Hand-over note after the visit to the robotics laboratory

They study long watches from the air and need a perching quadcopter: a small camera drone with a tunable bistable gripper, one that stays open or shut by itself. It flies up under a rail, catches it on touch, stops its rotors and hangs there. They want ten a year.

The test rail is a polished steel tube of 19 mm. They would also like pipes and branches from 5 to 25 mm.

- A touch of no more than 2 N must close the gripper, and the grip must be locked within half a second.
- It carries its own weight and no cargo; take 0.52 kg. Holding on must need no power.
- It lets go on command, but never while its weight still hangs on the rail.
- Flying mass at most 600 g. It must pass a hatch 250 mm square and be no more than 180 mm high in any position, flexible aerials aside.
- Their packs are 14.8 V with XT60 plugs. They count on 110 W in flight and 0.06 h of flying per charge.
- Students stand close by, so the blade tips must be ringed.
- Outdoor use on dry days, often in full sun.
- The camera has the common two-prong action-camera foot: 3 mm prongs, 15 mm round, M5 cross screw.

They launch and recover it from their own stand, so it needs no legs.

Cost matters moderately: this is a mid-priced research instrument.

It goes to our prototype workshop, which prints and machines small runs. There is no money for moulds. The shop cuts no carbon fibre, and its powder bed is narrower than an aircraft of this size.

The designer's answer:

**What the rail and the hatch ask**

The hard moment is the catch. The aircraft rises blind onto a rail, may press with 2 N at most, and must be held before it bounces away. After that the load is small: 0.52 kg is 5.1 N, or 2.55 N for each of two fingers.

Flight sets the mass. I estimate it at 490 g without the camera. Four 90 mm propellers sweep 0.0254 m², so hovering at 4.8 N takes about 43 W in theory. The 110 W allowed needs an overall efficiency of 39 %, which is reasonable for small rotors, but leaves nothing for heavy mechanisms.

The gripper goes on top, because the aircraft hangs below the rail. The motors hang under the plate, which leaves the deck free. The pack hangs under the centre. With a 152 mm wheelbase the rotors are 107.5 mm apart, and rings of 103 mm outside diameter fit side by side.

**A strip that feels, closes and reports**

A bistable gripper could be an over-centre toggle with coil springs. It would need a touch pad, springs and a separate way to tell that it has closed. A buckled strip does all three jobs. Arched upward, it holds the fingers open. The rail presses the arch, it snaps down, and its clamped ends swing the fingers shut.

I choose PET film, 50 x 26 x 0.2 mm. Spring steel of that thickness would be about fifty times as stiff and miss the 2 N badly. At equal stiffness it would be foil of 0.05 mm, which creases in handling. At the tightest span the PET bends to a radius of about 11.7 mm, a strain of 0.1/11.7 = 0.85 %, which is elastic at first but will creep.

The distance between the strip's ends tunes it: 40 mm when armed, 25 mm when locked, 50 mm when flat for release. I estimate a trip force of 0.7 to 1.7 N over the useful settings, still to be tested.

**Hooks that the weight pulls shut**

Two interlocking combs, of four and five tines, close over the rail. Each tine ends in a hook of 30.5 mm radius, whose centre lies 2.5 mm outboard of the finger's pivot. On the 19 mm rail the contact force passes about 2.4 mm on the closing side of the pivot. It is 4.1 N per finger, and 3.2 N of that pulls the two supports toward each other, against their inner stops. So holding needs neither servo nor friction, nor the beam's spring: I estimate that the weight closes each finger with 4.1 x 2.4 = 9.8 N mm, while its silicone return ring opens it with 0.75 x 6.2 = 4.6 N mm. With the centre only 1 mm outboard the weight would give 3.7 N mm, and the rings would win.

This works from about 17 mm upward. A thinner rail bears on the 10 mm inner curve instead. On a 5 mm branch, 2.6 N at about 11.4 mm from the pivot turns each finger open with some 30 N mm. Only the beam's spring, the wedged combs and the abrasive paper on their flanks resist that. If they slip, the aircraft falls among the students, so the hooks' large arc must reach further toward the root, until a 5 mm branch bears on it and the 19 mm rail lies well inside it. The tines' backs must then grow outward to stay as thick, so the lamp leads beside them need more room. The new shape has to be worked out, and may add a little weight.

**One servo for both sides**

A servo for each support would add 62 g. Hover power grows with mass to the power 1.5, so 110 W would become about 132 W. I use one servo, which moves the left support; two racks and a pinion make the right one mirror it.

The servo could turn the pinion directly. At 9 mm radius its 1.47 N m would give 163 N, or 82 N per rack, and about 63 MPa in a printed tooth 4.2 mm wide. That is too much for resin that breaks near 50 MPa. A 35 mm crank with its pin in an upright channel gives 57 N at the flat beam. Half goes through the pinion: 29/(4.2 x 0.308) = 22 MPa. The pin's neck, 7.2 mm thick and loaded 12.25 mm out, sees 19 MPa. The crank's arm sees more, because it bends both ways beside the hub: 42 x 20/55 + 39 x 14.5/29 = 35 MPa. That is 70 % of the breaking stress at each stall, before fatigue and warmth, so the arm must be thickened or the servo's torque limited. From armed to locked the crank turns 14 degrees, which takes 0.04 s at its free speed of 375 degrees per second.

The supports slide on two 2 mm stainless rods. While it hangs, the worst case is the 25 mm rail, which pulls each support inward with 5.8 N, about 34 mm above its stop. Shared by both rods, that gives 5.8 x 34/2 = 99 N mm per rod, or 126 MPa; the weight bends them the other way. A stalled servo tips the supports harder, until the racks' tips rest on the frame's floor, 0.3 mm below them; that load is to be tested. A sleeve makes each support's rear bore 26 to 27 mm long, so that it doesn't cock.

For release the servo pulls the beam flat, and a small silicone ring at each clamp tips it upward. I estimate 2.9 N mm from a ring against 2.5 to 3 N mm from a beam that has taken half its bow as a set. That leaves little or no margin for arming again, and stronger rings would pull the locked fingers open harder still. So the servo holds the beam flat until the aircraft has dropped clear: the fingers then stand upright with 56 - 2 x 4 = 48 mm between their tips, enough for a 25 mm rail. A strip that no longer tips upward must be changed before the next catch. The rings also resist the snap, so the touch force and the hold have to be tested with them.

**Seeing the snap in sunlight**

The snapped beam cuts an infrared ray between the supports. Each lamp lies 8 mm deep in a black hood, so the detector sees only a narrow cone round the other lamp. I estimate 33 µA from the ray and up to 11 µA from sunlit surroundings, so I set the threshold midway, at 22 µA.

**Airframe and making**

At ten a year every mechanical piece of our own is printed, cut from sheet or turned. The plate is 3 mm 7075 aluminium, routed and anodised. Even 5 N of thrust at the full 76 mm gives 380/18 = 21 MPa in a 12 mm arm, so stiffness decides. Carbon laminate would save about 20 g, but the shop doesn't cut it.

The guard is one piece of sintered nylon, built on edge across the bed's diagonal. Its 94.6 mm ducts leave over 2 mm round the blades, whose tips run inside the rings. The gripper's printed pieces are resin, because gear teeth and slides need fine detail. Their loaded screws draw on nuts or metal threads, so no resin thread carries the grip. Camera mount and aerial holder are PETG. The battery tray is phenolic laminate, which insulates the controller board from the pack.

The main bought parts are the motors, propellers, servo, flight board, regulator, receiver and pack. Each motor can give 0.035 N m continuously. Hovering takes about 27 W per motor, which at 24,000 rpm would be 0.011 N m.

**Leads, assembly and service**

The servo, Bluetooth and sensor leads drop through a slot in the tail of the plate to the controller on the tray. Its five sockets all differ, so none can be swapped, and the leads have slack to lower the tray by 25 mm. One lead joins the two controllers: a release is obeyed only while the flight board reports hovering thrust.

Motors and flight board go under the plate first, then the camera mount, guard and supply plug. The gripper is built separately: servo into its base, guide frame on top, supports, rods, crank, then the beam with both fingers. Four screws from below hold it to the plate. Tray, propellers and pack follow. The supply leads lie in channels open below, so a broken guard comes off without unsoldering.

**Check against the brief**

- Hatch: met, about 211 mm wide and 225 mm long with the flow sensor's lead. Height: met, 160 mm as the fingers swing through their highest point.
- Mass: 490 g estimated without a camera, under 600 g; to be weighed. The hanging load of 0.52 kg leaves only about 30 g for the camera, whose mass the laboratory still has to name; with a heavier one the hold must be worked out again.
- 14.8 V and XT60: met. Flight time: 110 W for 0.06 h takes 6.6 of the pack's 9.6 Wh. The 110 W itself is to be tested.
- 19 mm rail, held without power: met by geometry, as the contact lies nearly 4 degrees inside the hook's arc and the weight closes the fingers with 9.8 N mm against the rings' 4.6; the hold is to be tested.
- Rails up to 25 mm: they fit the locked hooks; the catch is to be tested. Below about 17 mm the hold still depends on friction: missed. The longer arc has to be worked out and tested first, and I promise nothing yet.
- Touch under 2 N: to be tested.
- Lock in half a second: the servo's free run takes 0.04 s of it; the snap, the sensing and the servo's start come on top, so the whole is to be tested under load.
- Release only when unloaded: provided by the interlock; to be tested. Release on command: pulling the beam flat frees the rail even once the strip has crept; to be tested. Arming again is then not assured.
- Ringed blade tips: met, 90 mm propellers in 94.6 mm ducts. Camera foot: met, with 3.2 mm gaps for its 3 mm prongs and a 5.3 mm hole for the M5 screw.
- Full sun: to be tested, on the ray and on the black PET strip, which softens from about 70 °C. Slides and boards have no seals, so dry days only.
- Ten a year without moulds: met. Cost: not costed; bought parts and shop hours have to be priced before release.

Some weak spots stay open. A beam left locked will creep, and may need a new strip before it can be armed again; the rings' hooks must be moved so that they turn the clamps harder at the flat beam and less when locked. The lamp leads clear the finger roots by an estimated 0.4 mm when a clamp is thrown fully open, so they need a clip that holds them further off. The arms may ring near 210 Hz, which the rotors pass as they speed up; if a run-up shows it, the rotors must be balanced more finely, as somewhat wider arms would still ring below flying speed. The pack has no fuse, because a blown one would drop the aircraft; the laboratory has yet to be asked whether its rules allow that.

To the laboratory: the model that follows still has the short hook arcs, and lacks the changes named above to the crank, the rings' hooks and the lamp leads. We won't release the aircraft for use until all four are put right, and both the hold and the release with a crept strip are tested.

design.py (build123d, millimetres) builds the pieces and their assembly, and ends with product, the parts list, where each made piece names the folder of its shop programs. Its other words: bodies: what moves as one, the first standing still; joins: how the copies of a body hold; joints: a tree, each at 0 in the pose drawn; after: joints that move first; holds_by: the pair that keeps a setting, or hand, or load; loose: taken away before the rest moves; stops: copies that meet at the end of a range; loops: pins that close a linkage; couples: gears, screws, belts and cables; springs: their two ends; cables: drawn only; order: each copy with the way it comes from, and how far; show: about six seconds of the product at work; stands: false if it is held, hung or bolted down; along: threaded on before the wire is fixed; in_place: wound, tied or threaded where it sits; yearly: how many are made in a year; spec: the ratings, loads, sizes and flows of such a product; drives: what moves each axis; tools: tool points with their payload; balances: it walks, flies, swims or balances. Part 1 of 3:

FILE: design.py
"""Perching quadcopter with a tunable bistable gripper, hanging locked on a rail.

X runs along the gripper's beam, Y along the perch (nose at -Y), Z upward. Heights are measured from the deck, the top of the main plate.
"""

from functools import cache
from math import acos, atan, atan2, cos, degrees, dist, pi, radians, sin, sqrt, tan

from build123d import *


DECK = 53.5  # above the floor
FIT = 0.25  # play of printed pieces that slide or turn
UP = (Align.CENTER, Align.CENTER, Align.MIN)
DOWN = (Align.CENTER, Align.CENTER, Align.MAX)
CORNERS = [(1, -1), (1, 1), (-1, 1), (-1, -1)]  # front right, rear right, rear left, front left

# Screws: head diameter and height; holes
PAN_HEAD = {1.6: (3.2, 1.3), 2: (4, 1.6), 3: (5.6, 2.4)}
TAPPING_HEAD = {1.7: (3.2, 1.4), 2.2: (4.2, 1.8)}
PILOT = {1.7: 1.35, 2.2: 1.75}
CLEAR = {1.6: 1.9, 2: 2.4, 2.2: 2.6, 3: 3.4}
NUT = {1.6: (3.2, 1.3), 2: (4, 1.6), 3: (5.5, 2.4)}  # across flats, height
NUT_AF, NUT_H = NUT[2]
NUT_PLAY = 0.1
WASHER = (3.2, 7, 0.5)  # ISO 7089 M3
E_CLIP = (1.5, 4, 0.4)  # DIN 6799: groove, outside, thickness
HEAD_SEAT_D = 4.8

# Main plate
WHEELBASE = 152
ROTOR_XY = WHEELBASE / 2 * sqrt(0.5)
ROTORS = [(sx * ROTOR_XY, sy * ROTOR_XY) for sx, sy in CORNERS]
PLATE_T, ARM_W = 3, 12
PAD_W, PAD_R, PAD_BORE = 15, 3, 5
WAIST_X, WAIST_Y = 24, 16
NOSE_W, NOSE_Y = 29, -58
TAIL_W, TAIL_Y, TANG_W, TANG_Y = 20, 48, 15, 62
VENT_D = 16
LEAD_SLOT, LEAD_SLOT_Y = (14, 7), 42.5  # passes the servo's plug
STACK_PITCH = 25.5  # the usual pattern of single-board flight controllers
STACK = [(sx * STACK_PITCH / 2, sy * STACK_PITCH / 2) for sx, sy in CORNERS]
POST_X, POST_W = 21.5, 22
POST_SCREWS = [(sx * POST_X, sy * 8) for sx, sy in CORNERS]
FOOT_SCREWS = [(sx * 8, sy * 22) for sx, sy in CORNERS]
MOUNT_FRONT = [(s * 11, -53.5) for s in (1, -1)]
MOUNT_REAR = [(s * 11, -32) for s in (1, -1)]
TAIL_SCREWS = [(0, 52), (0, 58)]

# Guard
DUCT_R, SKIRT_R, LIP_R = 47.3, 49.3, 51.5
GUARD_TOP, LIP_T, GUARD_BOTTOM = -15.5, 2.5, -22.5
NOTCH_R = 14
BAY_X, BAY_Y = 18.5, 34  # half sizes of the opening for the boards
HORN_ROWS = [(24.3, 13.5, 0, 6), (31, 12.5, -0.6, 6), (39, 10, -5, 5.5), (48, 7.5, -11, 3.5), (57, 5, -15, 1)]  # x, half width, top, crown radius
PYLON_Y, PYLON_STEP_Y, PYLON_FRONT_Y = -49.5, -57, -64
CHIN_W, CHIN_REAR = 25, -77
IN_POWDER_BED = Rot(0, 0, 45) * Rot(0, 90, 0)
SHELF_TOP = -9  # the regulator's seat in the nose
PLUG_X, PLUG_TOP, SLEEVE_BOTTOM = 40, -19.5, -29
PLUG_FLANGE_L, PLUG_FLANGE_T, PLUG_SCREW_PITCH = 27, 3, 20.5  # of the panel-mounting XT60
PLUG_SCREWS = [(PLUG_X + s * PLUG_SCREW_PITCH / 2, 0) for s in (1, -1)]
WAY_Y, WAY_W, WAY_TOP = 3.9, 3, -6.5  # two channels at each side, open below, for the supply leads
CAPACITOR_X, CAPACITOR_D, CAPACITOR_L = -33, 8, 11.5

# Battery tray and battery
TRAY_T, TRAY_X, TRAY_FRONT, TRAY_REAR, TRAY_DUCT_R = 2, 25.5, -90, 60, 48.5
TRAY_BOTTOM = GUARD_BOTTOM - TRAY_T
TRAY_SCREWS = [(POST_X, 0), (-POST_X, 0), (0, -55), (0, 55)]
FLOW_SCREWS = [(6, -82), (-6, -82)]
BATTERY, BATTERY_Y = (31, 58, 24), 9
BATTERY_PAD = (30, 52, 4)  # lies over the standoffs' screw heads
BATTERY_TOP = TRAY_BOTTOM - BATTERY_PAD[2]
STRAP_W, STRAP_T, STRAP_SLOT, STRAP_SLOT_X = 12, 1, (15, 3.4), 16.3
XT60 = (15.6, 8.2, 16)
XT60_PITCH, XT60_GRIP = 7.2, 13
LEAD_D = 2.6
SOCKET_BOTTOM = PLUG_TOP - XT60[2] - XT60_GRIP
# The pack's leads are under 45 long; a way from the socket to the pack by the blades would take 55
BATTERY_LEADS = {1: [(41, 16, -43), (30, 26, -42), (BATTERY[0] / 2, 29, -42)], -1: [(34, 15, -45.5), (26, 25, -46), (BATTERY[0] / 2, 29, -46)]}

# Nose cage
CAGE_W, CHEEK_T, CHEEK_BEVEL = 20, 2.5, 0.5
CHEEK_OUTLINE = [(-58.5, -1), (-80, 7), (-86.5, 5), (-90.5, -12), (-88, -15.2), (-74, -15.2), (-58.5, -9.5)]
CHEEK_WINDOW = [(-65, -2.6), (-77, 1), (-83, -2.5), (-86.5, -12), (-80.5, -12), (-78, -7.5), (-70, -8.5)]
CHEEK_SCREWS = [(-61.5, -6), (-76, -12), (-83, 2.5)]  # y, z: tail, foot, brow
BRIDGE_TOP, BRIDGE_TILT = 7.5, 12
RECEIVER, RECEIVER_Y = (12, 20, 4.5), -84
REGULATOR, REGULATOR_Y = (13, 20, 6), -77
AERIAL_D = 1.1
AERIALS = [[(-2, -10, 1.5), (-3, -16, 1), (-12, -23, 5), (-22, -29, 19), (-33, -35, 36), (-42, -40, 52)],
           [(3, -10, 3), (3, -15, 0), (1, -22, -8), (-2, -32, -8), (-8, -49, -1), (-13, -66, 6), (-18, -80, 18)]]
FLOW_BOX, FLOW_Y, FLOW_WALL = (30, 26, 12), -99, 1.5
TONGUE_W, TONGUE_T, TONGUE_Y = 19, 3, -78

# Orange brackets
MOUNT_FOOT_T, MOUNT_SINK = 3.5, 1.5
PRONG_T, PRONG_PITCH, PRONG_R, PRONG_HOLE = 3, 6.2, 7.5, 5.3  # action-camera mount with three prongs, for an M5 screw
PRONG_Y, PRONG_Z = -50.5, 12
HOLDER_W = 21
HOLDER_SIDE = [(48.5, -9), (79, -13), (82, -3), (81, 1), (75, 7), (64, 8), (56, 10), (48.5, 9)]
HOLDER_TRAY, HOLDER_TRAY_AT, HOLDER_TRAY_TILT = (19, 19, 8), (85.5, 5), 32
HOLDER_SEAT, HOLDER_EYE = 2, (52.5, 17)

# Motors (2006 outrunners) and propellers
BELL_D, STATOR_D, STATOR_H, MOTOR_H = 24.5, 20, 6, 16
MOTOR_BASE_T, MOTOR_PCD, PROP_SCREW_PITCH, STUD_D = 2.5, 12, 5, 1.5
STATOR_Z, BELL_Z, BELL_CAP_Z = 5.7, 5.8, 13.3
TUBE_D, TUBE_H, BEARING = 8.4, 12, (3, 7, 3)  # 683 bearings
BEARING_Z = (1, TUBE_H - BEARING[2])
PHASE_D = 1.5  # 22 AWG silicone wire
PROP_D, PROP_HUB_D, PROP_HUB_H, BLADE_T = 90, 10, 5, 1
# Radius, chord, angle, sweep and rise: the blades rake up from the hub to the middle of the ducts
BLADE_ROWS = [(4, 5.5, 38, 0, 0), (11, 9.5, 32, 0.3, 0.9), (20, 13, 27, 0.8, 2.3), (30, 13.5, 21, 0.6, 2.9), (39, 11, 17, -0.4, 3), (44.6, 5.5, 15, -2, 3)]
PROP_ANGLES = [235, 85, 20, 295]
MOTOR_SCREWS = [(x + MOTOR_PCD / 2 * dx, y + MOTOR_PCD / 2 * dy) for x, y in ROTORS for dx, dy in ((1, 0), (0, 1), (-1, 0), (0, -1))]

# Boards
FLIGHT_W, FLIGHT_T, GROMMET_H = 33, 1.6, 6.5
FLIGHT_Z = -PLATE_T - (GROMMET_H + FLIGHT_T) / 2
BOARD_T, BOARD_R, BOARD_HOLE = 1.2, 2, 2.2
CONTROLLER, STANDOFF_L = (32, 40), 5
CONTROLLER_HOLES = [(sx * 12, sy * 10) for sx, sy in CORNERS]
CONTROLLER_Z = GUARD_BOTTOM + STANDOFF_L
SOCKET_X, SOCKET_Y = 9.6, CONTROLLER[1] / 2  # the mouths: supply and servo in the middle of the front and rear edge, signals beside them
XH_PITCH, PAD_PITCH = 2.5, 2.54  # of the JST XH sockets' ways, and of the pads for the lamps' leads
SENSOR_BOARD, SENSOR_X, SENSOR_BOSS_H = (27, 31), -63, 2.5
SENSOR_HOLES = [(sx * 10.5, sy * 12.5) for sx, sy in CORNERS]
SENSOR_HEADER, EMITTER_PADS, DETECTOR_PADS = (0, 15.5), (10.5, 5), (10.5, -2)
BLUETOOTH, BLUETOOTH_AT = (24, 3, 11), (37, 44)

# Servo: standard case, 25-tooth spline, 20 disc with four M3 holes
SERVO_L, SERVO_W, SERVO_UP, SERVO_DOWN = 40.4, 20, 10, 26.7
SERVO_EARS, SERVO_EAR_T, SERVO_HOLES, SERVO_HOLE_D = 54.5, 2.5, (49.5, 10), 4.4
SERVO_X, SERVO_Y, SERVO_Z = -10.1, -7.5, 18  # the output's axis and the ears' seat
COLLAR_D, COLLAR_TOP, SPLINE_D, SPLINE_TOP = 13, 11.6, 5.9, 15.4
DISC_D, DISC_T, DISC_TOP, DISC_PCD = 20, 2.5, 16.9, 14
SERVO_LEAD_Y, SERVO_NOTCH = SERVO_Y + SERVO_DOWN - 4, (3.6, 6)  # where the lead leaves, and its way along the left wall
SERVO_NUT_Y = SERVO_Y + 3
SERVO_SCREWS = [(sx * SERVO_HOLES[0] / 2, SERVO_Z + sz * SERVO_HOLES[1] / 2) for sx, sz in CORNERS]

# Gripper base and guide frame
BASE_X, BASE_Y, BASE_Z, BASE_T = 53, 41, 4, 3
BASE_HOLES = [(43, 0), (-43, 0), (0, 31), (0, -31)]
FOOT_D, FOOT_NUT_Z = 8.4, 2.2
WALL_X, WALL_REAR = (20.5, 29), 13.5
FRAME_L, FRAME_W, FRAME_Z, FRAME_TOP = 90, 37, 31, 49.5
FLOOR_T, SIDE_T, END_T, SIDE_FROM = 3.5, 2, 3, 14
FLOOR = FRAME_Z + FLOOR_T
SHELF_X, SHELF_T = -80, 2.5
SENSOR_Z = FRAME_Z + SHELF_T + SENSOR_BOSS_H
FRAME_SCREWS = [(s * SERVO_HOLES[0] / 2, y) for s in (1, -1) for y in (-3.8, 10)]
FRAME_NUT_Z = FRAME_Z - 1.8
FRAME_PEGS, FRAME_SINK = [(s * SERVO_HOLES[0] / 2, 3) for s in (1, -1)], 1.9
ROD_D, ROD_L, ROD_Y, ROD_Z, ROD_PAD_T = 2, 95, 6.25, 42.5, 2.5
ROD_X, ROD_END_PLAY, ROD_LEAD_IN = -46, 0.2, 0.3  # each rod lies between a blind floor at the left and a clip inside the right wall
GROOVE_W = 0.5
GROOVE_AT = FRAME_L / 2 - END_T - ROD_END_PLAY - GROOVE_W - ROD_X  # from the rod's left end
LEAD_EYE = (FRAME_L / 2 - END_T / 2, 14, 52)
SERVO_LEAD_HOOK, RADIO_LEAD_HOOK, LEAD_HOOK_GAP = (-57, 14, 21), (20, 20.5, FRAME_Z + 2), 1.8  # the hooks' floors

# Beam and its spans
BEAM_L, BEAM_W, BEAM_T = 50, 26, 0.2
SPAN, SPAN_ARMED, SPAN_LOCKED = 30, 40, 25  # as it hangs; ready to trip, with the pivots 46 apart; tightest, where every grip ends
SPAN_STOP = BEAM_L + 3  # the end walls lie beyond the flat beam, so that the servo takes up all play and pulls it taut
BEAM_INSET = 3  # from a pivot to the beam's end
PIVOT_X, PIVOT_Z = SPAN / 2 + BEAM_INSET, 70.5
JAW_L, JAW_W, JAW_T, CAP_T = 10.5, 20, 2, 1.6
JAW_SCREWS = [(-6.8, 6), (-6.8, -6)]
STRAIGHT_L = JAW_L + 3  # from a pivot to where the beam starts to bow
BOW_L = BEAM_L + 2 * BEAM_INSET - 2 * STRAIGHT_L

# Racks, pinion, supports and crank
MODULE, TEETH, PRESSURE, BACKLASH = 1, 18, 20, 0.25
PITCH_R = MODULE * TEETH / 2
GEAR_Z, GEAR_T = FLOOR + 0.3, 4.2
RACK_L, RACK_BACK, RACK_HEADROOM = 33, 13, 1.5
RIB_L, RIB_T, RIB_H, RIB_GAP = 22, 1.6, 3, 0.2  # behind each rack, at the mesh
AXLE_D, AXLE_FLANGE_D, AXLE_FLANGE_T, AXLE_LEAD_IN = 5, 7.5, 0.8, 0.3
AXLE_SINK, AXLE_NUT_Z = 1.2, FRAME_Z - 0.9  # the axle is centred in the floor
AXLE_L = AXLE_SINK + GEAR_Z - FLOOR + GEAR_T + 0.3
SUPPORT_W, SUPPORT_FROM, SUPPORT_TO, SUPPORT_TOP = 32, -1.5, 5, 59
SUPPORT_Z = GEAR_Z + GEAR_T + 0.6
SUPPORT_HEEL = FRAME_L / 2 - END_T - SPAN_STOP / 2 - BEAM_INSET
SLEEVE_D, SLEEVE_L = 4.6, 13  # doubles the length of each support's rear bore, so that it doesn't cock
EAR_T, EAR_R, EAR_POST = 2.5, 3.4, (4, 8.5)
BUSH_D, BUSH_BORE, PIVOT_BORE = 3.4, 2.1, 2.2
RAY_Y, RAY_Z = 10.8, 61.5  # the infrared ray
HOOD_X, HOOD_D, HOOD_BORE, HOOD_COLLAR_D = (0.5, 9, 15.2), 4.8, 3.1, 5.6  # mouth, shoulder and rear end
LAMP_L, LAMP_X = 4.2, 12.7  # the lens lies 8 deep in its hood; the front of its flange
SUPPORT_EYE, CORD_Y = (10, 52.5), 5
EYE_R, EYE_BORE, EYE_T, EYE_MOUTH = 1.8, 1.2, 1.6, 0.5
SLOT_X, CHANNEL_W, CHANNEL_DEPTH, CHANNEL_BACK = 6, 13, 8.9, 1.6
CRANK_L, CRANK_T, CRANK_PIN_D, CRANK_PIN_L = 35, 4.5, 8, 14
CRANK_HEAD_L, CRANK_NECK_D = 3.5, 7.2  # only the pin's end bears, in line with the front rack

# Clamps and fingers, with u along the beam's end and w square to it
CLAMP_W = SUPPORT_W - 2 * EAR_T - 0.4
BUSH_L = (SUPPORT_W - CLAMP_W) / 2 + 0.3
BAR_D, STEM_W, STEM_T = 5, 15, 3.2
SOCKET_U, SOCKET_W = (13.5, 21), (-2.5, 3.5)
TENON_U, TENON_T, TENON_W = 17.3, 3.6, 11.6
FINGER_SCREW_Y, FINGER_SCREW_W = 4, 0.5
TENON_NUT_U = TENON_U + 0.4
CLAMP_EYE = (7.5, -2.3)
ROOT, ROOT_R, ROOT_RELIEF_R = (18.4, 12.2), 4.5, 36.2
# The tines taper to their tips, so the combs meet with room to spare and wedge flank to flank only at the tightest span.
# There they hold the beam 4 degrees short of its own tilt, and its spring and the weight press the patches together.
TINE_PITCH, TINE_TAPER, TINE_LEAD_IN, LOCK_TILT = 6, 0.09, 0.4, 67
# Each tine ends in a hook whose centre lies outboard of the pivot: past that dead centre the weight draws it shut, without friction
HOOK_CENTRE, HOOK_R, HOOK_ARC = (2.5, 0), 30.5, (71, 102)
GRIP_R = 10  # the inner curve between root and hook
GRIP_CENTRE = Vector(HOOK_CENTRE) + Vector(HOOK_R - GRIP_R, 0).rotate(Axis.Z, HOOK_ARC[0])
TINE_BACK = [(22.8, 12.2), (25, 21), (16.5, 31.5), (-4.1, 32)]
PATCH_R, PATCH_W, PATCH_ARC, PATCH_T = GRIP_R + 2.2, 3, (-10, 60), 0.2  # where the tines rub
CORD_D = 0.6
PERCH_D, PERCH_L = 19, 150


def clamp_angle(span):
    """How far the buckled beam tilts each clamp at this span: two straight ends and one bow between them."""
    low, high = 1e-6, pi / 2
    for _ in range(50):
        a = (low + high) / 2
        low, high = (a, high) if 2 * STRAIGHT_L * cos(a) + BOW_L * sin(a) / a > span + 2 * BEAM_INSET else (low, a)
    return degrees(a)


def crank_angle(span):
    """The crank's angle above level at this span."""
    return degrees(acos((span / 2 + BEAM_INSET + SLOT_X + SERVO_X) / CRANK_L))


TILT, CRANK_ANGLE = clamp_angle(SPAN), crank_angle(SPAN)
BEAM_R = BOW_L / 2 / radians(TILT)


def on_clamp(u, w, span=SPAN, tilt=TILT):
    """Where a point of the right clamp lies, as x and height."""
    turned = Vector(u, w).rotate(Axis.Z, tilt)
    return span / 2 + BEAM_INSET + turned.X, PIVOT_Z + turned.Y


def perch_height(span, tilt):
    """The rail's axis when the robot hangs on both hooks."""
    x, z = on_clamp(*HOOK_CENTRE, span, tilt)
    return z + sqrt((HOOK_R - PERCH_D / 2) ** 2 - x ** 2)


PERCH_Z = perch_height(SPAN, TILT)
LOCKED_MIDDLE = Vector(-SPAN_LOCKED / 2 - BEAM_INSET, 0, 0).rotate(Axis.Y, LOCK_TILT)  # midway between the pivots when locked, seen from a clamp
CORD_TOP, CORD_FOOT = on_clamp(*CLAMP_EYE), (PIVOT_X + SUPPORT_EYE[0], SUPPORT_EYE[1])


def block(x, y, z, mode=Mode.ADD):
    """A box between two values on each axis."""
    with Locations((min(x), min(y), min(z))):
        Box(abs(x[1] - x[0]), abs(y[1] - y[0]), abs(z[1] - z[0]), align=Align.MIN, mode=mode)


def bore(start, way, d, depth, lead_in=0.0):
    """A flat-bottomed hole from a point along a direction, with a chamfer at its mouth."""
    with Locations(Plane(start, z_dir=way)):
        Cylinder(d / 2, depth, align=UP, mode=Mode.SUBTRACT)
        if lead_in:
            Cone(d / 2 + lead_in, d / 2, lead_in, align=UP, mode=Mode.SUBTRACT)


def nut_slot(d, seat, axis, way, length):
    """A slot that takes a nut from the side and keeps it from turning. The nut bears at seat, stands along axis, and comes in from way."""
    flats, height = (size + NUT_PLAY for size in NUT[d])
    corner = flats / sqrt(3)
    outline = Wire.make_polygon([(-corner, 0), (-corner / 2, -flats / 2), (length, -flats / 2), (length, flats / 2), (-corner / 2, flats / 2)])
    extrude(Plane(seat, x_dir=way, z_dir=axis) * Face(outline), amount=height, dir=axis, mode=Mode.SUBTRACT)


def near(shapes, points):
    """Of these vertices or edges, the nearest to each point."""
    return [shapes.sort_by_distance(Vector(p))[0] for p in points]


def both(half):
    return -half, half


# ---------------------------------------------------------------- airframe

def make_main_plate():
    edge = ARM_W * sqrt(0.5)
    with BuildPart() as plate:
        with BuildSketch() as plan:
            for angle in (45, -45):
                Rectangle(WHEELBASE, ARM_W, rotation=angle)
            Rectangle(2 * WAIST_X, 2 * WAIST_Y)
            Rectangle(NOSE_W, -NOSE_Y, align=(Align.CENTER, Align.MAX))
            Rectangle(TAIL_W, TAIL_Y, align=(Align.CENTER, Align.MIN))
            Rectangle(TANG_W, TANG_Y, align=(Align.CENTER, Align.MIN))
            fillet(near(plan.vertices(), [(s * NOSE_W / 2, -NOSE_W / 2 - edge) for s in (1, -1)]), 11)
            fillet(near(plan.vertices(), [(s * TAIL_W / 2, TAIL_W / 2 + edge) for s in (1, -1)]), 8)
            fillet(near(plan.vertices(), [(sx * WAIST_X, sy * (WAIST_X - edge)) for sx, sy in CORNERS]), 5)
            fillet(near(plan.vertices(), [(s * TANG_W / 2, TAIL_Y) for s in (1, -1)]), 1.5)
            fillet(near(plan.vertices(), [(s * w / 2, y) for s in (1, -1) for w, y in ((NOSE_W, NOSE_Y), (TANG_W, TANG_Y))]), 3)
            with Locations(*ROTORS):
                RectangleRounded(PAD_W, PAD_W, PAD_R, rotation=45)
            neck = WHEELBASE / 2 - PAD_W / 2
            fillet(near(plan.vertices(), [Vector(neck, s * ARM_W / 2).rotate(Axis.Z, a) for s in (1, -1) for a in (45, 135, 225, 315)]), 3)
            with Locations((0, LEAD_SLOT_Y)):
                SlotOverall(*LEAD_SLOT, mode=Mode.SUBTRACT)
        extrude(amount=-PLATE_T)
        Hole(VENT_D / 2)
        with Locations(*ROTORS):
            Hole(PAD_BORE / 2)
        with Locations(*MOTOR_SCREWS, *STACK, *MOUNT_REAR, *FOOT_SCREWS):
            Hole(CLEAR[2] / 2)
        with Locations(*POST_SCREWS, *MOUNT_FRONT, *TAIL_SCREWS):
            Hole(CLEAR[2.2] / 2)
    return plate.part


def make_horn():
    """One of the guard's two flanks, which sweep up from between the rings to the deck."""
    foot = GUARD_TOP - 1.5
    with BuildPart() as horn:
        for x, half, top, crown in HORN_ROWS:
            lean = (top - foot) * 0.22
            with BuildSketch(Plane.YZ.offset(x)) as row:
                Polygon((-half, foot), (half, foot), (half - lean, top), (lean - half, top), align=None)
                fillet(row.vertices().group_by(Axis.Y)[-1], crown)
        loft()
    return horn.part


def level_guard():
    """Four ducts in one piece, with the posts that carry plate, tray and cage."""
    lip_z, waist = GUARD_TOP - LIP_T, ROTOR_XY - DUCT_R - 0.3
    reach = ROTOR_XY + sqrt((LIP_R + NOTCH_R) ** 2 - ROTOR_XY ** 2)
    touch = ROTOR_XY + (reach - ROTOR_XY) * LIP_R / (LIP_R + NOTCH_R)
    horn = make_horn()
    with BuildPart() as guard:
        with BuildSketch(Plane.XY.offset(lip_z)):
            Rectangle(2 * touch, 2 * ROTOR_XY)
            Rectangle(2 * ROTOR_XY, 2 * touch)
            with PolarLocations(reach, 4):
                Circle(NOTCH_R, mode=Mode.SUBTRACT)
            with Locations(*ROTORS):
                Circle(LIP_R)
        extrude(amount=LIP_T)
        fillet(guard.edges().group_by(Axis.Z)[-1], 1.5)
        with BuildSketch(Plane.XY.offset(lip_z)):
            Rectangle(2 * BAY_X, 2 * BAY_Y)
            with Locations(*ROTORS):
                Circle(LIP_R - 1.5, mode=Mode.SUBTRACT)
        extrude(amount=LIP_T, mode=Mode.SUBTRACT)
        with Locations(*[(x, y, GUARD_BOTTOM) for x, y in ROTORS]):
            Cylinder(SKIRT_R, lip_z - GUARD_BOTTOM, align=UP)
        add([horn, horn.rotate(Axis.Z, 180)])
        with Locations(*[(x, y, GUARD_BOTTOM) for x, y in ROTORS]):
            Cylinder(DUCT_R, -GUARD_BOTTOM + 1, align=UP, mode=Mode.SUBTRACT)
        for s in (1, -1):  # side posts under the plate
            block((s * BAY_X, s * (WAIST_X + 1)), both(POST_W / 2), (GUARD_BOTTOM, -PLATE_T))
        block(both(waist), (TAIL_Y, TANG_Y), (GUARD_BOTTOM, -PLATE_T))  # tail post
        block(both(4), (CHIN_REAR, PYLON_Y), (GUARD_BOTTOM, lip_z))  # keel
        with BuildSketch(Plane.XY.offset(GUARD_BOTTOM)) as chin:
            Polygon((-CHIN_W / 2, TRAY_FRONT), (CHIN_W / 2, TRAY_FRONT), (CHIN_W / 2, CHIN_REAR - 2), (4, CHIN_REAR), (-4, CHIN_REAR), (-CHIN_W / 2, CHIN_REAR - 2), align=None)
            fillet(chin.vertices().group_by(Axis.Y)[0], 4)
        extrude(amount=GUARD_TOP - GUARD_BOTTOM)
        for half, y0, y1 in ((NOSE_W / 2 - 0.5, PYLON_Y, PYLON_STEP_Y), (CAGE_W / 2, PYLON_STEP_Y, PYLON_FRONT_Y)):  # nose post
            with BuildSketch(Plane.XZ.offset(-y0)):
                Polygon((-waist, GUARD_TOP - 1), (waist, GUARD_TOP - 1), (half, -12), (half, -PLATE_T), (-half, -PLATE_T), (-half, -12), align=None)
            extrude(amount=y0 - y1)
        block(both(CAGE_W / 2), (CHEEK_SCREWS[1][0] - 3, CHEEK_SCREWS[1][0] + 3), (GUARD_TOP - 1, SHELF_TOP))
        ears = [PLUG_X + s * PLUG_FLANGE_L / 2 for s in (-1, 1)]
        block((WAIST_X, ears[1]), both(WAY_Y + WAY_W / 2), (PLUG_TOP, lip_z))  # the XT60's seat, flush with the leads' channels, and the cheeks that steady it
        block((PLUG_X - XT60[0] / 2, PLUG_X + XT60[0] / 2), both(XT60[1] / 2 + 1.8), (SLEEVE_BOTTOM, lip_z))
        block((ears[0] - 1, ears[1] + 1), both(XT60[1] / 2 + 0.2), (SLEEVE_BOTTOM, PLUG_TOP), Mode.SUBTRACT)
        with Locations((CAPACITOR_X, 0, GUARD_BOTTOM)):
            Cylinder(CAPACITOR_D / 2 + 1.6, lip_z - GUARD_BOTTOM, align=UP)
        bore((CAPACITOR_X, 0, GUARD_BOTTOM), (0, 0, 1), CAPACITOR_D + 0.2, CAPACITOR_L, 0.4)
        # Plug and capacitor stay soldered to the flight controller, and their leads lift out of the channels when the guard is changed
        for s in (1, -1):
            block((BAY_X, PLUG_X - XT60[0] / 2), (s * (WAY_Y - WAY_W / 2), s * (WAY_Y + WAY_W / 2)), (GUARD_BOTTOM, WAY_TOP), Mode.SUBTRACT)
            block((-BAY_X, CAPACITOR_X), (s * (WAY_Y - WAY_W / 2), s * WAY_Y), (GUARD_BOTTOM, WAY_TOP), Mode.SUBTRACT)
        with BuildSketch(Plane.XZ):
            Polygon((PLUG_X - XT60[0] / 2, PLUG_TOP), (PLUG_X + 6, PLUG_TOP), (PLUG_X + 6, -13.5), (PLUG_X + 3, -11), (PLUG_X - XT60[0] / 2, WAY_TOP), align=None)
        extrude(amount=XT60[1] / 2 + 0.2, both=True, mode=Mode.SUBTRACT)
        with BuildSketch(Plane.XZ):
            Polygon((PLUG_X - XT60[0] / 2, -14.5), (PLUG_X, -14.5), (PLUG_X, -10), (PLUG_X - XT60[0] / 2, WAY_TOP), align=None)
        extrude(amount=WAY_Y + WAY_W / 2, both=True, mode=Mode.SUBTRACT)
        block((CAPACITOR_X - 2, CAPACITOR_X + 3), both(WAY_Y), (GUARD_BOTTOM + CAPACITOR_L, WAY_TOP), Mode.SUBTRACT)
        for x, y in PLUG_SCREWS:
            bore((x, y, PLUG_TOP), (0, 0, 1), PILOT[2.2], 5.5)
        block(both(4), (PYLON_FRONT_Y, PYLON_Y), (-12.5, -5.5), Mode.SUBTRACT)  # ways for the nose's leads
        block(both(4), (TRAY_FRONT, PYLON_FRONT_Y), (-12.5, SHELF_TOP), Mode.SUBTRACT)
        for x, y in POST_SCREWS + MOUNT_FRONT + TAIL_SCREWS:
            bore((x, y, -PLATE_T), (0, 0, -1), PILOT[2.2], 8.6)
        for x, y in TRAY_SCREWS + FLOW_SCREWS:
            bore((x, y, GUARD_BOTTOM), (0, 0, 1), PILOT[2.2], 8.2 if (x, y) in TRAY_SCREWS else 6)
        for y, z in CHEEK_SCREWS[:2]:
            bore((CAGE_W / 2, y, z), (-1, 0, 0), PILOT[2.2], CAGE_W)
    return guard.part


def make_guard():
    """The guard as it is sintered: wider than the powder bed, it stands on edge across the bed's diagonal."""
    level = level_guard()
    with BuildPart() as guard:
        with Locations(IN_POWDER_BED):
            add(level)
    return guard.part


def make_battery_tray():
    with BuildPart() as tray:
        with BuildSketch() as plan:
            Polygon((-14, TRAY_FRONT), (14, TRAY_FRONT), (TRAY_X, -30), (TRAY_X, 30), (14, TRAY_REAR), (-14, TRAY_REAR), (-TRAY_X, 30), (-TRAY_X, -30), align=None)
            with Locations(*ROTORS):
                Circle(TRAY_DUCT_R, mode=Mode.SUBTRACT)
            fillet([v for v in plan.vertices() if abs(v.X) > TRAY_X - 0.01 or not TRAY_FRONT + 0.01 < v.Y < TRAY_REAR - 0.01], 2)
            with Locations((STRAP_SLOT_X, 0), (-STRAP_SLOT_X, 0)):
                SlotOverall(*STRAP_SLOT, rotation=90, mode=Mode.SUBTRACT)
        extrude(amount=-TRAY_T)
        with Locations(*CONTROLLER_HOLES):
            Hole(CLEAR[2] / 2)
        with Locations(*TRAY_SCREWS, *FLOW_SCREWS):
            Hole(CLEAR[2.2] / 2)
    return tray.part


def make_cheek(side):
    """A side of the nose cage, lying flat with its bevelled outer face up."""
    with BuildPart() as cheek:
        with BuildSketch() as plan:
            Polygon(*[(side * y, z) for y, z in CHEEK_OUTLINE][::side], align=None)
            fillet(plan.vertices(), 2)
        extrude(amount=-CHEEK_T)
        with BuildSketch() as window:
            Polygon(*[(side * y, z) for y, z in CHEEK_WINDOW][::side], align=None)
            fillet(window.vertices(), 1.5)
        extrude(amount=-CHEEK_T, mode=Mode.SUBTRACT)
        chamfer(cheek.edges().group_by(Axis.Z)[-1], CHEEK_BEVEL)
        with Locations(*[(side * y, z) for y, z in CHEEK_SCREWS]):
            Hole(CLEAR[2.2] / 2)
    return cheek.part


def make_right_cheek():
    return make_cheek(1)


def make_left_cheek():
    return make_cheek(-1)


def make_cage_bridge():
    """Holds the cheeks apart at the brow, rests on the nose post and carries the receiver."""
    y, z = CHEEK_SCREWS[2]
    top = lambda at: (at, BRIDGE_TOP + (at - RECEIVER_Y) * tan(radians(BRIDGE_TILT)))
    with BuildPart() as bridge:
        with BuildSketch(Plane.YZ):
            Polygon(top(-87), (-87, z - 2), (y + 2.5, z - 2.8), (-75, 3.5), (-64, -0.8), (-64, -PLATE_T), (-59, -PLATE_T), (-59, -1), (-76, 5.8), top(-77), align=None)
        extrude(amount=CAGE_W / 2, both=True)
        bore((CAGE_W / 2, y, z), (-1, 0, 0), PILOT[2.2], CAGE_W)
    return bridge.part


def make_camera_mount():
    x, front, rear = MOUNT_FRONT[0][0], MOUNT_FRONT[0][1], MOUNT_REAR[0][1]
    with BuildPart() as mount:
        with BuildSketch() as foot:
            with Locations((0, (front + rear) / 2)):
                RectangleRounded(NOSE_W, rear - front + 7, 3.5)
            with Locations(*[(s * (x + 21.5), (front + rear) / 2) for s in (1, -1)]):
                Circle(19.5, mode=Mode.SUBTRACT)
            with Locations((0, rear + 9.5)):
                Circle(9, mode=Mode.SUBTRACT)
        extrude(amount=MOUNT_FOOT_T)
        for k in (-1, 0, 1):
            with BuildSketch(Plane.YZ.offset(k * PRONG_PITCH)):
                with Locations((PRONG_Y, PRONG_Z)):
                    Circle(PRONG_R)
                Polygon((PRONG_Y - 6, MOUNT_FOOT_T), (PRONG_Y + 9.5, MOUNT_FOOT_T), (PRONG_Y + 7.2, PRONG_Z + 1), (PRONG_Y - 7.2, PRONG_Z - 1), align=None)
            extrude(amount=PRONG_T / 2, both=True)
        with Locations(Plane((PRONG_PITCH + PRONG_T / 2, PRONG_Y, PRONG_Z), z_dir=(1, 0, 0))):
            Cone(5.5, 4.5, 1, align=UP)
        bore((-NOSE_W / 2, PRONG_Y, PRONG_Z), (1, 0, 0), PRONG_HOLE, NOSE_W)
        with Locations(*[(*p, MOUNT_FOOT_T) for p in MOUNT_FRONT + MOUNT_REAR]):
            CounterBoreHole(CLEAR[2.2] / 2, HEAD_SEAT_D / 2, MOUNT_SINK, MOUNT_FOOT_T)
    return mount.part


def make_aerial_holder():
    """Straddles the tail, with an empty satellite tray, an aerial seat and two eyes."""
    tray = Location((0, *HOLDER_TRAY_AT), (HOLDER_TRAY_TILT, 0, 0))
    w, l, h = HOLDER_TRAY
    with BuildPart() as holder:
        with BuildSketch(Plane.YZ) as side:
            Polygon(*HOLDER_SIDE, align=None)
            fillet(side.vertices(), 1.5)
        extrude(amount=HOLDER_W / 2, both=True)
        with BuildSketch(Plane(tray)):
            RectangleRounded(w, l, 2)
        extrude(amount=h)
        with BuildSketch(Plane(tray).offset(h)):
            RectangleRounded(w - 4, l - 4, 1)
        extrude(amount=2 - h, mode=Mode.SUBTRACT)
        with Locations(tray * Pos(0, 1 - l / 2, h)):  # notch for the satellite receiver's lead
            Box(4, 3, 2.5, align=DOWN, mode=Mode.SUBTRACT)
        for s in (1, -1):
            block((s * (HOLDER_W / 2 - 0.6), s * HOLDER_W), (TAIL_Y, 84), (GUARD_TOP, -6), Mode.SUBTRACT)  # the skirts are set in
            with BuildSketch(Plane.YZ.offset(s * (HOLDER_W / 2 - 1.5))):
                with Locations(HOLDER_EYE):
                    Circle(3.5)
                    Rectangle(4, 9, align=(Align.CENTER, Align.MAX))
                    Circle(1.7, mode=Mode.SUBTRACT)
            extrude(amount=1.25, both=True)
        block(both(TANG_W / 2 + 0.3), (TAIL_Y, 75), (GUARD_TOP, 0), Mode.SUBTRACT)
        block(both(TAIL_W), (TAIL_Y, TAIL_Y + 2.5), (-PLATE_T - 0.3, 0), Mode.SUBTRACT)  # clears the plate's shoulders
        block(both(HOLDER_W), (77.5, 84), (-4.5, -1.5), Mode.SUBTRACT)  # notch for a tie
        bore((0, 68.5, 12), (0, 0, -1), 6.5, 14)  # for an SMA socket
        for x, y in TAIL_SCREWS:
            bore((x, y, HOLDER_SEAT), (0, 0, 1), HEAD_SEAT_D, 12)
            bore((x, y, 0), (0, 0, 1), CLEAR[2.2], HOLDER_SEAT)
    return holder.part


def make_flow_holder():
    """A translucent hood, open below, with a tongue that is screwed under the nose; z = 0 is its top."""
    w, l, h = FLOW_BOX
    with BuildPart() as holder:
        with BuildSketch():
            with Locations((0, FLOW_Y)):
                RectangleRounded(w, l, 4)
        extrude(amount=-h)
        fillet(holder.edges().group_by(Axis.Z)[-1], 1.2)
        with BuildSketch():
            with Locations((0, (FLOW_Y + TONGUE_Y) / 2)):
                RectangleRounded(TONGUE_W, TONGUE_Y - FLOW_Y, 3)
        extrude(amount=-TONGUE_T)
        with BuildSketch(Plane.XY.offset(-FLOW_WALL)):
            with Locations((0, FLOW_Y)):
                RectangleRounded(w - 2 * FLOW_WALL, l - 2 * FLOW_WALL, 2.5)
        extrude(amount=-h, mode=Mode.SUBTRACT)
        with BuildSketch():
            with Locations((-1, FLOW_Y + 2)):
                RectangleRounded(20, 13, 3)
        extrude(amount=-FLOW_WALL, mode=Mode.SUBTRACT)
        block((-9, -1), (FLOW_Y - l / 2, FLOW_Y), (-h, -4.5), Mode.SUBTRACT)  # for the sensor's plug
        with Locations(*FLOW_SCREWS):
            Hole(CLEAR[2.2] / 2)
    return holder.part


def make_battery_pad():
    with BuildPart() as pad:
        with BuildSketch():
            RectangleRounded(*BATTERY_PAD[:2], 3)
        extrude(amount=BATTERY_PAD[2])
    return pad.part


def make_board(size, holes):
    with BuildPart() as board:
        with BuildSketch():
            RectangleRounded(*size, BOARD_R)
            with Locations(*holes):
                Circle(BOARD_HOLE / 2, mode=Mode.SUBTRACT)
        extrude(amount=BOARD_T)
    return board.part


def make_controller_board():
    return make_board(CONTROLLER, CONTROLLER_HOLES)


def make_sensor_board():
    return make_board(SENSOR_BOARD, SENSOR_HOLES)


# ---------------------------------------------------------------- gripper

def make_gripper_base():
    """A diamond on four feet, with two walls that take the servo's ears and carry the guide frame."""
    top = BASE_Z + BASE_T
    with BuildPart() as base:
        with BuildSketch(Plane.XY.offset(BASE_Z)) as plan:
            Polygon((BASE_X, 0), (0, BASE_Y), (-BASE_X, 0), (0, -BASE_Y), align=None)
            fillet(plan.vertices(), 4)
        extrude(amount=BASE_T)
        fillet(base.edges().group_by(Axis.Z)[-1], 0.6)
        with BuildSketch(Plane.XY.offset(BASE_Z)):  # lightened from below
            Polygon((BASE_X - 14, 0), (0, BASE_Y - 13), (14 - BASE_X, 0), (0, 13 - BASE_Y), align=None)
        extrude(amount=1.2, mode=Mode.SUBTRACT)
        with Locations(*FOOT_SCREWS):
            Cylinder(FOOT_D / 2, BASE_Z + 1.5, align=UP)
        with BuildSketch():  # ribs from the feet to the walls
            for (sx, sy), foot in zip(CORNERS, FOOT_SCREWS):
                SlotArc(Edge.make_line(foot, (sx * 27, sy * 11.5)), 3.4)
        extrude(amount=BASE_Z + 1.5)
        for s in (1, -1):
            with BuildSketch(Plane.XZ.offset(-SERVO_Y)):
                with BuildLine():
                    Polyline((s * (WALL_X[1] + 3), top), (s * WALL_X[0], top), (s * WALL_X[0], FRAME_Z), (s * WALL_X[1], FRAME_Z), (s * WALL_X[1], top + 3))
                    RadiusArc((s * WALL_X[1], top + 3), (s * (WALL_X[1] + 3), top), -3 * s)
                make_face()
            extrude(amount=WALL_REAR - SERVO_Y, dir=(0, 1, 0))
            with BuildSketch(Plane.YZ.offset(s * WALL_X[0])):
                with Locations((4, 20.5)):
                    RectangleRounded(8, 12, 1)
            extrude(amount=s * (WALL_X[1] - WALL_X[0]), mode=Mode.SUBTRACT)
        with Locations(*[(*p, FRAME_Z) for p in FRAME_PEGS]):
            Cone(1.4, 1.1, 2, align=UP)
        with BuildSketch(Plane.XZ.offset(-SERVO_Y)):  # lets the servo slide in and out with its lead
            with Locations((-WALL_X[0], SERVO_Z)):
                RectangleRounded(2 * SERVO_NOTCH[0], SERVO_NOTCH[1], 2)
        extrude(amount=WALL_REAR - SERVO_Y, dir=(0, 1, 0), mode=Mode.SUBTRACT)
        # No thread is formed in the resin: every screw draws on a nut in a slot
        for x, z in SERVO_SCREWS:
            bore((x, SERVO_Y, z), (0, 1, 0), CLEAR[3], 8, 0.3)
            nut_slot(3, (x, SERVO_NUT_Y, z), (0, 1, 0), (-x, 0, 0), 6)
        for x, y in FRAME_SCREWS:
            bore((x, y, FRAME_Z), (0, 0, -1), CLEAR[2], 7, 0.3)
            nut_slot(2, (x, y, FRAME_NUT_Z), (0, 0, -1), (-x, 0, 0), 6)
        for x, y in FOOT_SCREWS:
            bore((x, y, 0), (0, 0, 1), CLEAR[2], top - 1.4, 0.3)
            nut_slot(2, (x, y, FOOT_NUT_Z), (0, 0, 1), (0, y, 0), FOOT_D / 2 + 1)
        with Locations(*[(*p, top) for p in BASE_HOLES]):
            Hole(1, BASE_T)
    return base.part


def make_guide_frame():
    """An open tray: two end walls for the rods, short side walls at the right, and the sensor board's shelf at the left."""
    end, half = FRAME_L / 2, FRAME_W / 2
    with BuildPart() as frame:
        with BuildSketch(Plane.XY.offset(FRAME_Z)) as plan:
            Rectangle(FRAME_L, FRAME_W)
            fillet(plan.vertices().group_by(Axis.X)[-1], 2.5)
        extrude(amount=FRAME_TOP - FRAME_Z)
        block((END_T - end, end - END_T), both(half - SIDE_T), (FLOOR, FRAME_TOP), Mode.SUBTRACT)
        block((END_T - end, SIDE_FROM), both(half), (FLOOR, FRAME_TOP), Mode.SUBTRACT)
        chamfer(frame.edges().group_by(Axis.Z)[-1], 0.4)
        with BuildSketch(Plane.XY.offset(FRAME_Z)) as shelf:
            Polygon((SHELF_X, -half), (-end, -half), (-end, half), (SHELF_X, half), align=None)
            fillet(shelf.vertices().group_by(Axis.X)[0], 2)
            with Locations((SENSOR_X, 0)):  # window under the board
                RectangleRounded(25, 18, 3, mode=Mode.SUBTRACT)
        extrude(amount=SHELF_T)
        with Locations(*[(SENSOR_X + x, y, FRAME_Z + SHELF_T) for x, y in SENSOR_HOLES]):
            Cylinder(2.3, SENSOR_BOSS_H, align=UP)
        stop = RACK_L - SPAN_LOCKED / 2 - BEAM_INSET
        for s in (1, -1):
            block((s * end, s * (end + ROD_PAD_T)), both(12.5), (ROD_Z - 2.5, ROD_Z + 3.5))  # pad round the rods' ends
            block((s * (end - END_T), s * end), both(12), (FLOOR + 1, ROD_Z - 2.5), Mode.SUBTRACT)
            block((s * stop, s * (stop + 4)), (-s * (PITCH_R - 0.5), -s * RACK_BACK), (FLOOR, GEAR_Z + GEAR_T - 0.5))  # the racks' stops
            rib = s * (RACK_BACK + RIB_GAP)
            with BuildSketch(Plane.YZ):  # keeps the rack in mesh and the support from cocking
                Polygon(*[(rib + s * y, FLOOR + z) for y, z in ((0, 0), (RIB_T, 0), (RIB_T, RIB_H), (0.5, RIB_H), (0, RIB_H - 0.5))][::s], align=None)
            extrude(amount=RIB_L / 2, both=True)
            block((s * 4.5, s * (WALL_X[0] - 1.5)), both(half - 3), (FRAME_Z, FRAME_Z + 1.8), Mode.SUBTRACT)  # lightened from below
            block((s * (WALL_X[1] + 1.5), s * (end - END_T)), both(half - 3), (FRAME_Z, FRAME_Z + 1.8), Mode.SUBTRACT)
        for y in both(ROD_Y):
            bore((end + ROD_PAD_T, y, ROD_Z), (-1, 0, 0), ROD_D + 0.15, end + ROD_PAD_T - ROD_X + ROD_END_PLAY, 0.4)
            bore((END_T - end, y, ROD_Z), (-1, 0, 0), ROD_D + 0.15, 1, 0.4)
        with BuildSketch(Plane.XZ.offset(-LEAD_EYE[1])):  # eye for the lamp's leads
            with Locations((LEAD_EYE[0], LEAD_EYE[2])):
                Circle(2)
                Rectangle(END_T, LEAD_EYE[2] - FRAME_TOP + 1, align=(Align.CENTER, Align.MAX))
                Circle(1.2, mode=Mode.SUBTRACT)
        extrude(amount=1.25, both=True)
        for (x, y, z), root in ((SERVO_LEAD_HOOK, FRAME_Z), (RADIO_LEAD_HOOK, FLOOR)):  # hooks that keep the two long leads out of the ducts
            block((x - 2, x + 2), (y - LEAD_HOOK_GAP / 2 - 3, y), (z - 2, root))
            block((x - 2, x + 2), (y - LEAD_HOOK_GAP / 2 - 1.1, y + LEAD_HOOK_GAP / 2 + 1.6), (z - 2, z + 5))
            block((x - 2, x + 2), (y - LEAD_HOOK_GAP / 2, y + LEAD_HOOK_GAP / 2), (z, z + 10), Mode.SUBTRACT)
        with Locations((0, 0, AXLE_NUT_Z)):
            Cylinder(4, FRAME_Z - AXLE_NUT_Z, align=UP)
        bore((0, 0, FLOOR), (0, 0, -1), AXLE_D + 0.1, AXLE_SINK)
        bore((0, 0, FLOOR), (0, 0, -1), CLEAR[2], FLOOR - AXLE_NUT_Z)
        with BuildSketch(Plane.XY.offset(AXLE_NUT_Z)):  # pocket of the axle's nut
            RegularPolygon((NUT_AF + NUT_PLAY) / 2, 6, major_radius=False)
        extrude(amount=NUT_H, mode=Mode.SUBTRACT)
        with Locations(*[(*p, FLOOR) for p in FRAME_SCREWS]):
            CounterBoreHole(CLEAR[2] / 2, HEAD_SEAT_D / 2, FRAME_SINK, FLOOR_T)
        for x, y in FRAME_PEGS:
            bore((x, y, FRAME_Z), (0, 0, 1), 3.1, FLOOR_T)
        for x, y in SENSOR_HOLES:
            bore((SENSOR_X + x, y, SENSOR_Z), (0, 0, -1), PILOT[1.7], SENSOR_Z - FRAME_Z)
    return frame.part

def make_support(out):
    """A slide with two ears, a saddle for the lamp's hood and a rack, with x = 0 under its pivot; out is +1 at the right and -1 at the left."""
    half, flank = SUPPORT_W / 2, tan(radians(PRESSURE))
    gap = pi * MODULE / 4 + BACKLASH / 4
    outward = lambda *points: [(out * x, z) for x, z in points][::out]
    with BuildPart() as support:
        with BuildSketch(Plane.XZ) as body:
            Polygon(*outward((SUPPORT_FROM, SUPPORT_Z), (SUPPORT_TO, SUPPORT_Z), (SUPPORT_TO, SUPPORT_TOP), (SUPPORT_FROM, SUPPORT_TOP)), align=None)
            fillet(near(body.vertices(), [(out * SUPPORT_FROM, SUPPORT_TOP)]), 3)
        extrude(amount=half, both=True)
        with BuildSketch(Plane.XZ):
            Polygon(*outward((SUPPORT_TO, SUPPORT_Z), (SUPPORT_HEEL, SUPPORT_Z), (SUPPORT_HEEL, 47), (SUPPORT_TO, SUPPORT_TOP)), align=None)
        extrude(amount=half, both=True)
        with BuildSketch(Plane.XZ):  # hollow above the rods and open between them
            Polygon(*outward((0, ROD_Z + 2.5), (SUPPORT_HEEL - 1.5, ROD_Z + 2.5), (SUPPORT_HEEL - 1.5, 46.5), (4.5, 56.5), (0, 56.5)), align=None)
        extrude(amount=11.5, both=True, mode=Mode.SUBTRACT)
        block((0, out * (SUPPORT_HEEL - 1.5)), both(ROD_Y - 2.5), (SUPPORT_Z, ROD_Z + 2.5), Mode.SUBTRACT)
        for s in (1, -1):
            with BuildSketch(Plane.XZ.offset(s * (half - EAR_T / 2))) as ear:
                Polygon(*outward((EAR_POST[0], 48), (EAR_POST[1] + 3, 48), (EAR_POST[1], 58), (EAR_POST[1], PIVOT_Z + 2.5), (0, PIVOT_Z + 2.5), (0, PIVOT_Z - 2.5), (EAR_POST[0], PIVOT_Z - 5)), align=None)
                fillet(near(ear.vertices(), [(out * EAR_POST[1], PIVOT_Z + 2.5)]), 2.5)
                with Locations((0, PIVOT_Z)):
                    Circle(EAR_R)
            extrude(amount=EAR_T / 2, both=True)
        for s in (1, -1):
            bore((0, s * half, PIVOT_Z), (0, -s, 0), BUSH_D + FIT, EAR_T, 0.3)
        block((out * 2, out * HOOD_X[1]), (RAY_Y - 1, half), (RAY_Z - 4.5, RAY_Z + 3.5))
        bore((out * HOOD_X[1], RAY_Y, RAY_Z), (-out, 0, 0), HOOD_D + 0.1, HOOD_X[1] - HOOD_X[0] + 0.3, 0.2)
        with BuildSketch(Plane.XZ.offset(-out * CORD_Y)):  # the cord's hook, open to the outside and below
            with Locations((out * SUPPORT_EYE[0], SUPPORT_EYE[1])):
                Circle(EYE_R)
                Rectangle(3, EYE_R, align=(Align.MAX if out > 0 else Align.MIN, Align.MIN))
                Circle(EYE_BORE / 2, mode=Mode.SUBTRACT)
                Rectangle(EYE_MOUTH, EYE_R + 1, rotation=out * 35, align=(Align.CENTER, Align.MAX), mode=Mode.SUBTRACT)
        extrude(amount=EYE_T / 2, both=True)
        with BuildSketch(Plane.XY.offset(GEAR_Z)):
            Polygon((out * SUPPORT_TO, out * RACK_BACK), (-out * RACK_L, out * RACK_BACK), (-out * RACK_L, out * (PITCH_R - MODULE)), (out * SUPPORT_TO, out * (PITCH_R - MODULE)), align=None)
            tip, root = gap + MODULE * flank, gap - 1.25 * MODULE * flank
            for k in range(-5, 5):
                x = -PIVOT_X + k * pi * MODULE
                Polygon(*[(out * u, out * v) for u, v in ((x - tip, PITCH_R - MODULE), (x + tip, PITCH_R - MODULE), (x + root, PITCH_R + 1.25 * MODULE), (x - root, PITCH_R + 1.25 * MODULE))], align=None, mode=Mode.SUBTRACT)
        extrude(amount=GEAR_T)
        chamfer(near(support.edges(), [(-out * RACK_L, out * (RACK_BACK - 1), GEAR_Z + GEAR_T)]), 1)
        block((out * SUPPORT_FROM, out * SUPPORT_TO), (out * (PITCH_R - MODULE), out * half), (GEAR_Z, SUPPORT_Z))
        with Locations(Plane((out * SUPPORT_FROM, ROD_Y, ROD_Z), z_dir=(-out, 0, 0))):
            Cylinder(SLEEVE_D / 2, SLEEVE_L, align=UP)
        # The other support's rack passes underneath
        block((out * SUPPORT_FROM, out * SUPPORT_HEEL), (-out * (PITCH_R - MODULE - 0.4), -out * (RACK_BACK + 0.5)), (SUPPORT_Z, GEAR_Z + GEAR_T + RACK_HEADROOM), Mode.SUBTRACT)
        for y, mouth in ((-ROD_Y, SUPPORT_FROM), (ROD_Y, SUPPORT_FROM - SLEEVE_L)):
            bore((out * mouth, y, ROD_Z), (out, 0, 0), ROD_D + FIT, SUPPORT_HEEL - mouth, 0.3)
            relief = (GROOVE_W + ROD_END_PLAY + 0.2) * (out > 0)  # the right heel clears the rods' clips
            if relief:
                bore((SUPPORT_HEEL, y, ROD_Z), (-1, 0, 0), E_CLIP[1] + 0.5, relief)
            bore((out * (SUPPORT_HEEL - relief), y, ROD_Z), (-out, 0, 0), ROD_D + FIT, 1, 0.3)
    return support.part


def make_follower_support():
    return make_support(1)


def make_slotted_support():
    body, front = make_support(-1), -FRAME_W / 2
    with BuildPart() as support:
        add(body)
        block((-SLOT_X - CHANNEL_W / 2, -SLOT_X + CHANNEL_W / 2), (front, front + CHANNEL_DEPTH + CHANNEL_BACK), (GEAR_Z, SUPPORT_TOP + 0.5))
        with BuildSketch(Plane.XZ.offset(-front)):
            with Locations((-SLOT_X, GEAR_Z + 2.5)):
                Rectangle(CRANK_PIN_D + FIT, SUPPORT_TOP - GEAR_Z - 4, align=(Align.CENTER, Align.MIN))
        extrude(amount=-CHANNEL_DEPTH, mode=Mode.SUBTRACT)
        mouth = support.edges().filter_by(Axis.Z).group_by(Axis.Y)[0]
        chamfer(mouth, 0.4)
    return support.part


def make_lamp_hood():
    """An opaque tube that lets the lamp or photodiode see only along the ray; z = 0 is its rear end, which is potted in black."""
    mouth, shoulder, rear = HOOD_X
    with BuildPart() as hood:
        Cylinder(HOOD_D / 2, rear - mouth, align=UP)
        chamfer(hood.edges().group_by(Axis.Z)[-1], 0.2)
        Cylinder(HOOD_COLLAR_D / 2, rear - shoulder, align=UP)
        Hole(HOOD_BORE / 2)
        bore((0, 0, 0), (0, 0, 1), 4, rear - LAMP_X)
    return hood.part


def make_guide_rod():
    """Polished bar, with z = 0 at its left end and the clip's groove near the other."""
    with BuildPart() as rod:
        Cylinder(ROD_D / 2, ROD_L, align=UP)
        chamfer(rod.edges().filter_by(GeomType.CIRCLE), ROD_LEAD_IN)
        with BuildSketch(Plane.XY.offset(GROOVE_AT)):
            Circle(ROD_D)
            Circle(E_CLIP[0] / 2, mode=Mode.SUBTRACT)
        extrude(amount=GROOVE_W, mode=Mode.SUBTRACT)
    return rod.part


def make_pinion():
    base_r, tip_r, root_r = PITCH_R * cos(radians(PRESSURE)), PITCH_R + MODULE, PITCH_R - 1.25 * MODULE
    involute = lambda r: tan(acos(base_r / r)) - acos(base_r / r)
    flank = lambda r, s: Vector(r, 0).rotate(Axis.Z, s * degrees((pi * MODULE - BACKLASH) / 4 / PITCH_R + involute(PITCH_R) - involute(max(r, base_r))))
    with BuildSketch() as tooth:
        with BuildLine():
            for s in (1, -1):
                Line(flank(root_r - 0.2, s), flank(base_r, s))
                ThreePointArc(flank(base_r, s), flank(PITCH_R + 0.1, s), flank(tip_r, s))
            for r in (root_r - 0.2, tip_r):
                Line(flank(r, 1), flank(r, -1))
        make_face()
    with BuildPart() as pinion:
        with BuildSketch():
            Circle(root_r)
            with PolarLocations(0, TEETH, 90):
                add(tooth.sketch)
        extrude(amount=GEAR_T)
        bore((0, 0, GEAR_T), (0, 0, -1), AXLE_D + FIT, GEAR_T, 0.3)
    return pinion.part


def make_pinion_axle():
    with BuildPart() as axle:
        Cylinder(AXLE_D / 2, AXLE_L, align=UP)
        chamfer(axle.edges().group_by(Axis.Z)[0], AXLE_LEAD_IN)
        with Locations((0, 0, AXLE_L)):
            Cylinder(AXLE_FLANGE_D / 2, AXLE_FLANGE_T, align=UP)
        Hole(CLEAR[2] / 2)
    return axle.part


def make_pivot_bush():
    with BuildPart() as bush:
        Cylinder(BUSH_D / 2, BUSH_L, align=UP)
        Hole(BUSH_BORE / 2)
    return bush.part


def make_crank():
    """Lies along x, with z = 0 on the servo's disc."""
    with BuildPart() as crank:
        with BuildSketch() as plan:
            with Locations((DISC_PCD / 4, 0)):
                SlotCenterToCenter(DISC_PCD / 2, 12.5)
            with Locations((CRANK_L / 2, 0)):
                SlotCenterToCenter(CRANK_L, CRANK_PIN_D + 0.6)
            fillet(near(plan.vertices(), [(11.5, 4.3), (11.5, -4.3)]), 12)
        extrude(amount=CRANK_T)
        fillet(crank.edges().group_by(Axis.Z)[-1], 0.6)
        with Locations((CRANK_L, 0)):
            Cylinder(CRANK_NECK_D / 2, CRANK_PIN_L, align=DOWN)
        with Locations((CRANK_L, 0, -CRANK_PIN_L)):
            Cylinder(CRANK_PIN_D / 2, CRANK_HEAD_L, align=UP)
        chamfer(crank.edges().group_by(Axis.Z)[0], 0.5)
        with Locations((0, 0), (DISC_PCD / 2, 0)):
            Hole(CLEAR[3] / 2)
    return crank.part


def make_clamp():
    """Turns about y: the lower jaw at -x, the stem with the finger's socket at +x."""
    with BuildPart() as clamp:
        Cylinder(BAR_D / 2, CLAMP_W, rotation=(90, 0, 0))
        with BuildSketch(Plane.XY.offset(-BEAM_T / 2)) as jaw:
            Rectangle(JAW_L, JAW_W, align=(Align.MAX, Align.CENTER))
            fillet(jaw.vertices().group_by(Axis.X)[0], 4)
        extrude(amount=-JAW_T)
        block((-BEAM_INSET, 0), both(JAW_W / 2), (-BEAM_T / 2 - JAW_T, BEAM_T / 2 + CAP_T))  # the beam's end butts on this shoulder, which sets its length
        with BuildSketch() as stem:
            Rectangle(4.2, CLAMP_W, align=(Align.MIN, Align.CENTER))
            Rectangle(SOCKET_U[0], STEM_W, align=(Align.MIN, Align.CENTER))
            fillet(near(stem.vertices(), [(4.2, STEM_W / 2), (4.2, -STEM_W / 2)]), 2.5)
        extrude(amount=STEM_T / 2, both=True)
        block(SOCKET_U, both(STEM_W / 2), SOCKET_W)
        chamfer(clamp.faces().sort_by(Axis.X)[-1].edges(), 0.4)
        with BuildSketch(Plane.XZ.offset(-CORD_Y)):  # the cord's hook, open toward the socket
            with Locations(CLAMP_EYE):
                Circle(EYE_R)
                Circle(EYE_BORE / 2, mode=Mode.SUBTRACT)
            with Locations((CLAMP_EYE[0], -STEM_T / 2)):
                Rectangle(EYE_R + 1, EYE_MOUTH, align=(Align.MIN, Align.MAX), mode=Mode.SUBTRACT)
        extrude(amount=EYE_T / 2, both=True)
        block((TENON_U - (TENON_T + FIT) / 2, TENON_U + (TENON_T + FIT) / 2), both((TENON_W + FIT) / 2), SOCKET_W, Mode.SUBTRACT)
        for s in (1, -1):
            bore((0, s * CLAMP_W / 2, 0), (0, -s, 0), PIVOT_BORE, CLAMP_W / 2, 0.2)
            bore((SOCKET_U[1], s * FINGER_SCREW_Y, FINGER_SCREW_W), (-1, 0, 0), CLEAR[1.6], 6.6)
        for u, y in JAW_SCREWS:
            bore((u, y, 0), (0, 0, -1), CLEAR[2], JAW_T + 1)
    return clamp.part


def make_clamp_cap():
    with BuildPart() as cap:
        with BuildSketch() as plan:
            with Locations((-JAW_L, 0)):
                Rectangle(JAW_L - BEAM_INSET - FIT, JAW_W, align=(Align.MIN, Align.CENTER))
            fillet(plan.vertices().group_by(Axis.X)[0], 4)
            with Locations(*JAW_SCREWS):
                Circle(CLEAR[2] / 2, mode=Mode.SUBTRACT)
        extrude(amount=CAP_T)
    return cap.part


def flank(side):
    """A tine's flank, with u and w as x and y. The tine is half a pitch thick where the locked combs cross midway."""
    lean = Rot(0, LOCK_TILT, 0) * Rot(0, 0, side * degrees(atan(TINE_TAPER / 2))) * Rot(0, -LOCK_TILT, 0)
    return Pos(0, side * TINE_PITCH / 4, 0) * Pos(LOCKED_MIDDLE) * lean * Pos(-LOCKED_MIDDLE) * Rot(90, 0, 0)


def patch_outline(play=0.0):
    with BuildSketch() as outline:
        SlotArc(Edge.make_circle(PATCH_R, Plane(GRIP_CENTRE), *PATCH_ARC), PATCH_W + play)
    return outline.sketch
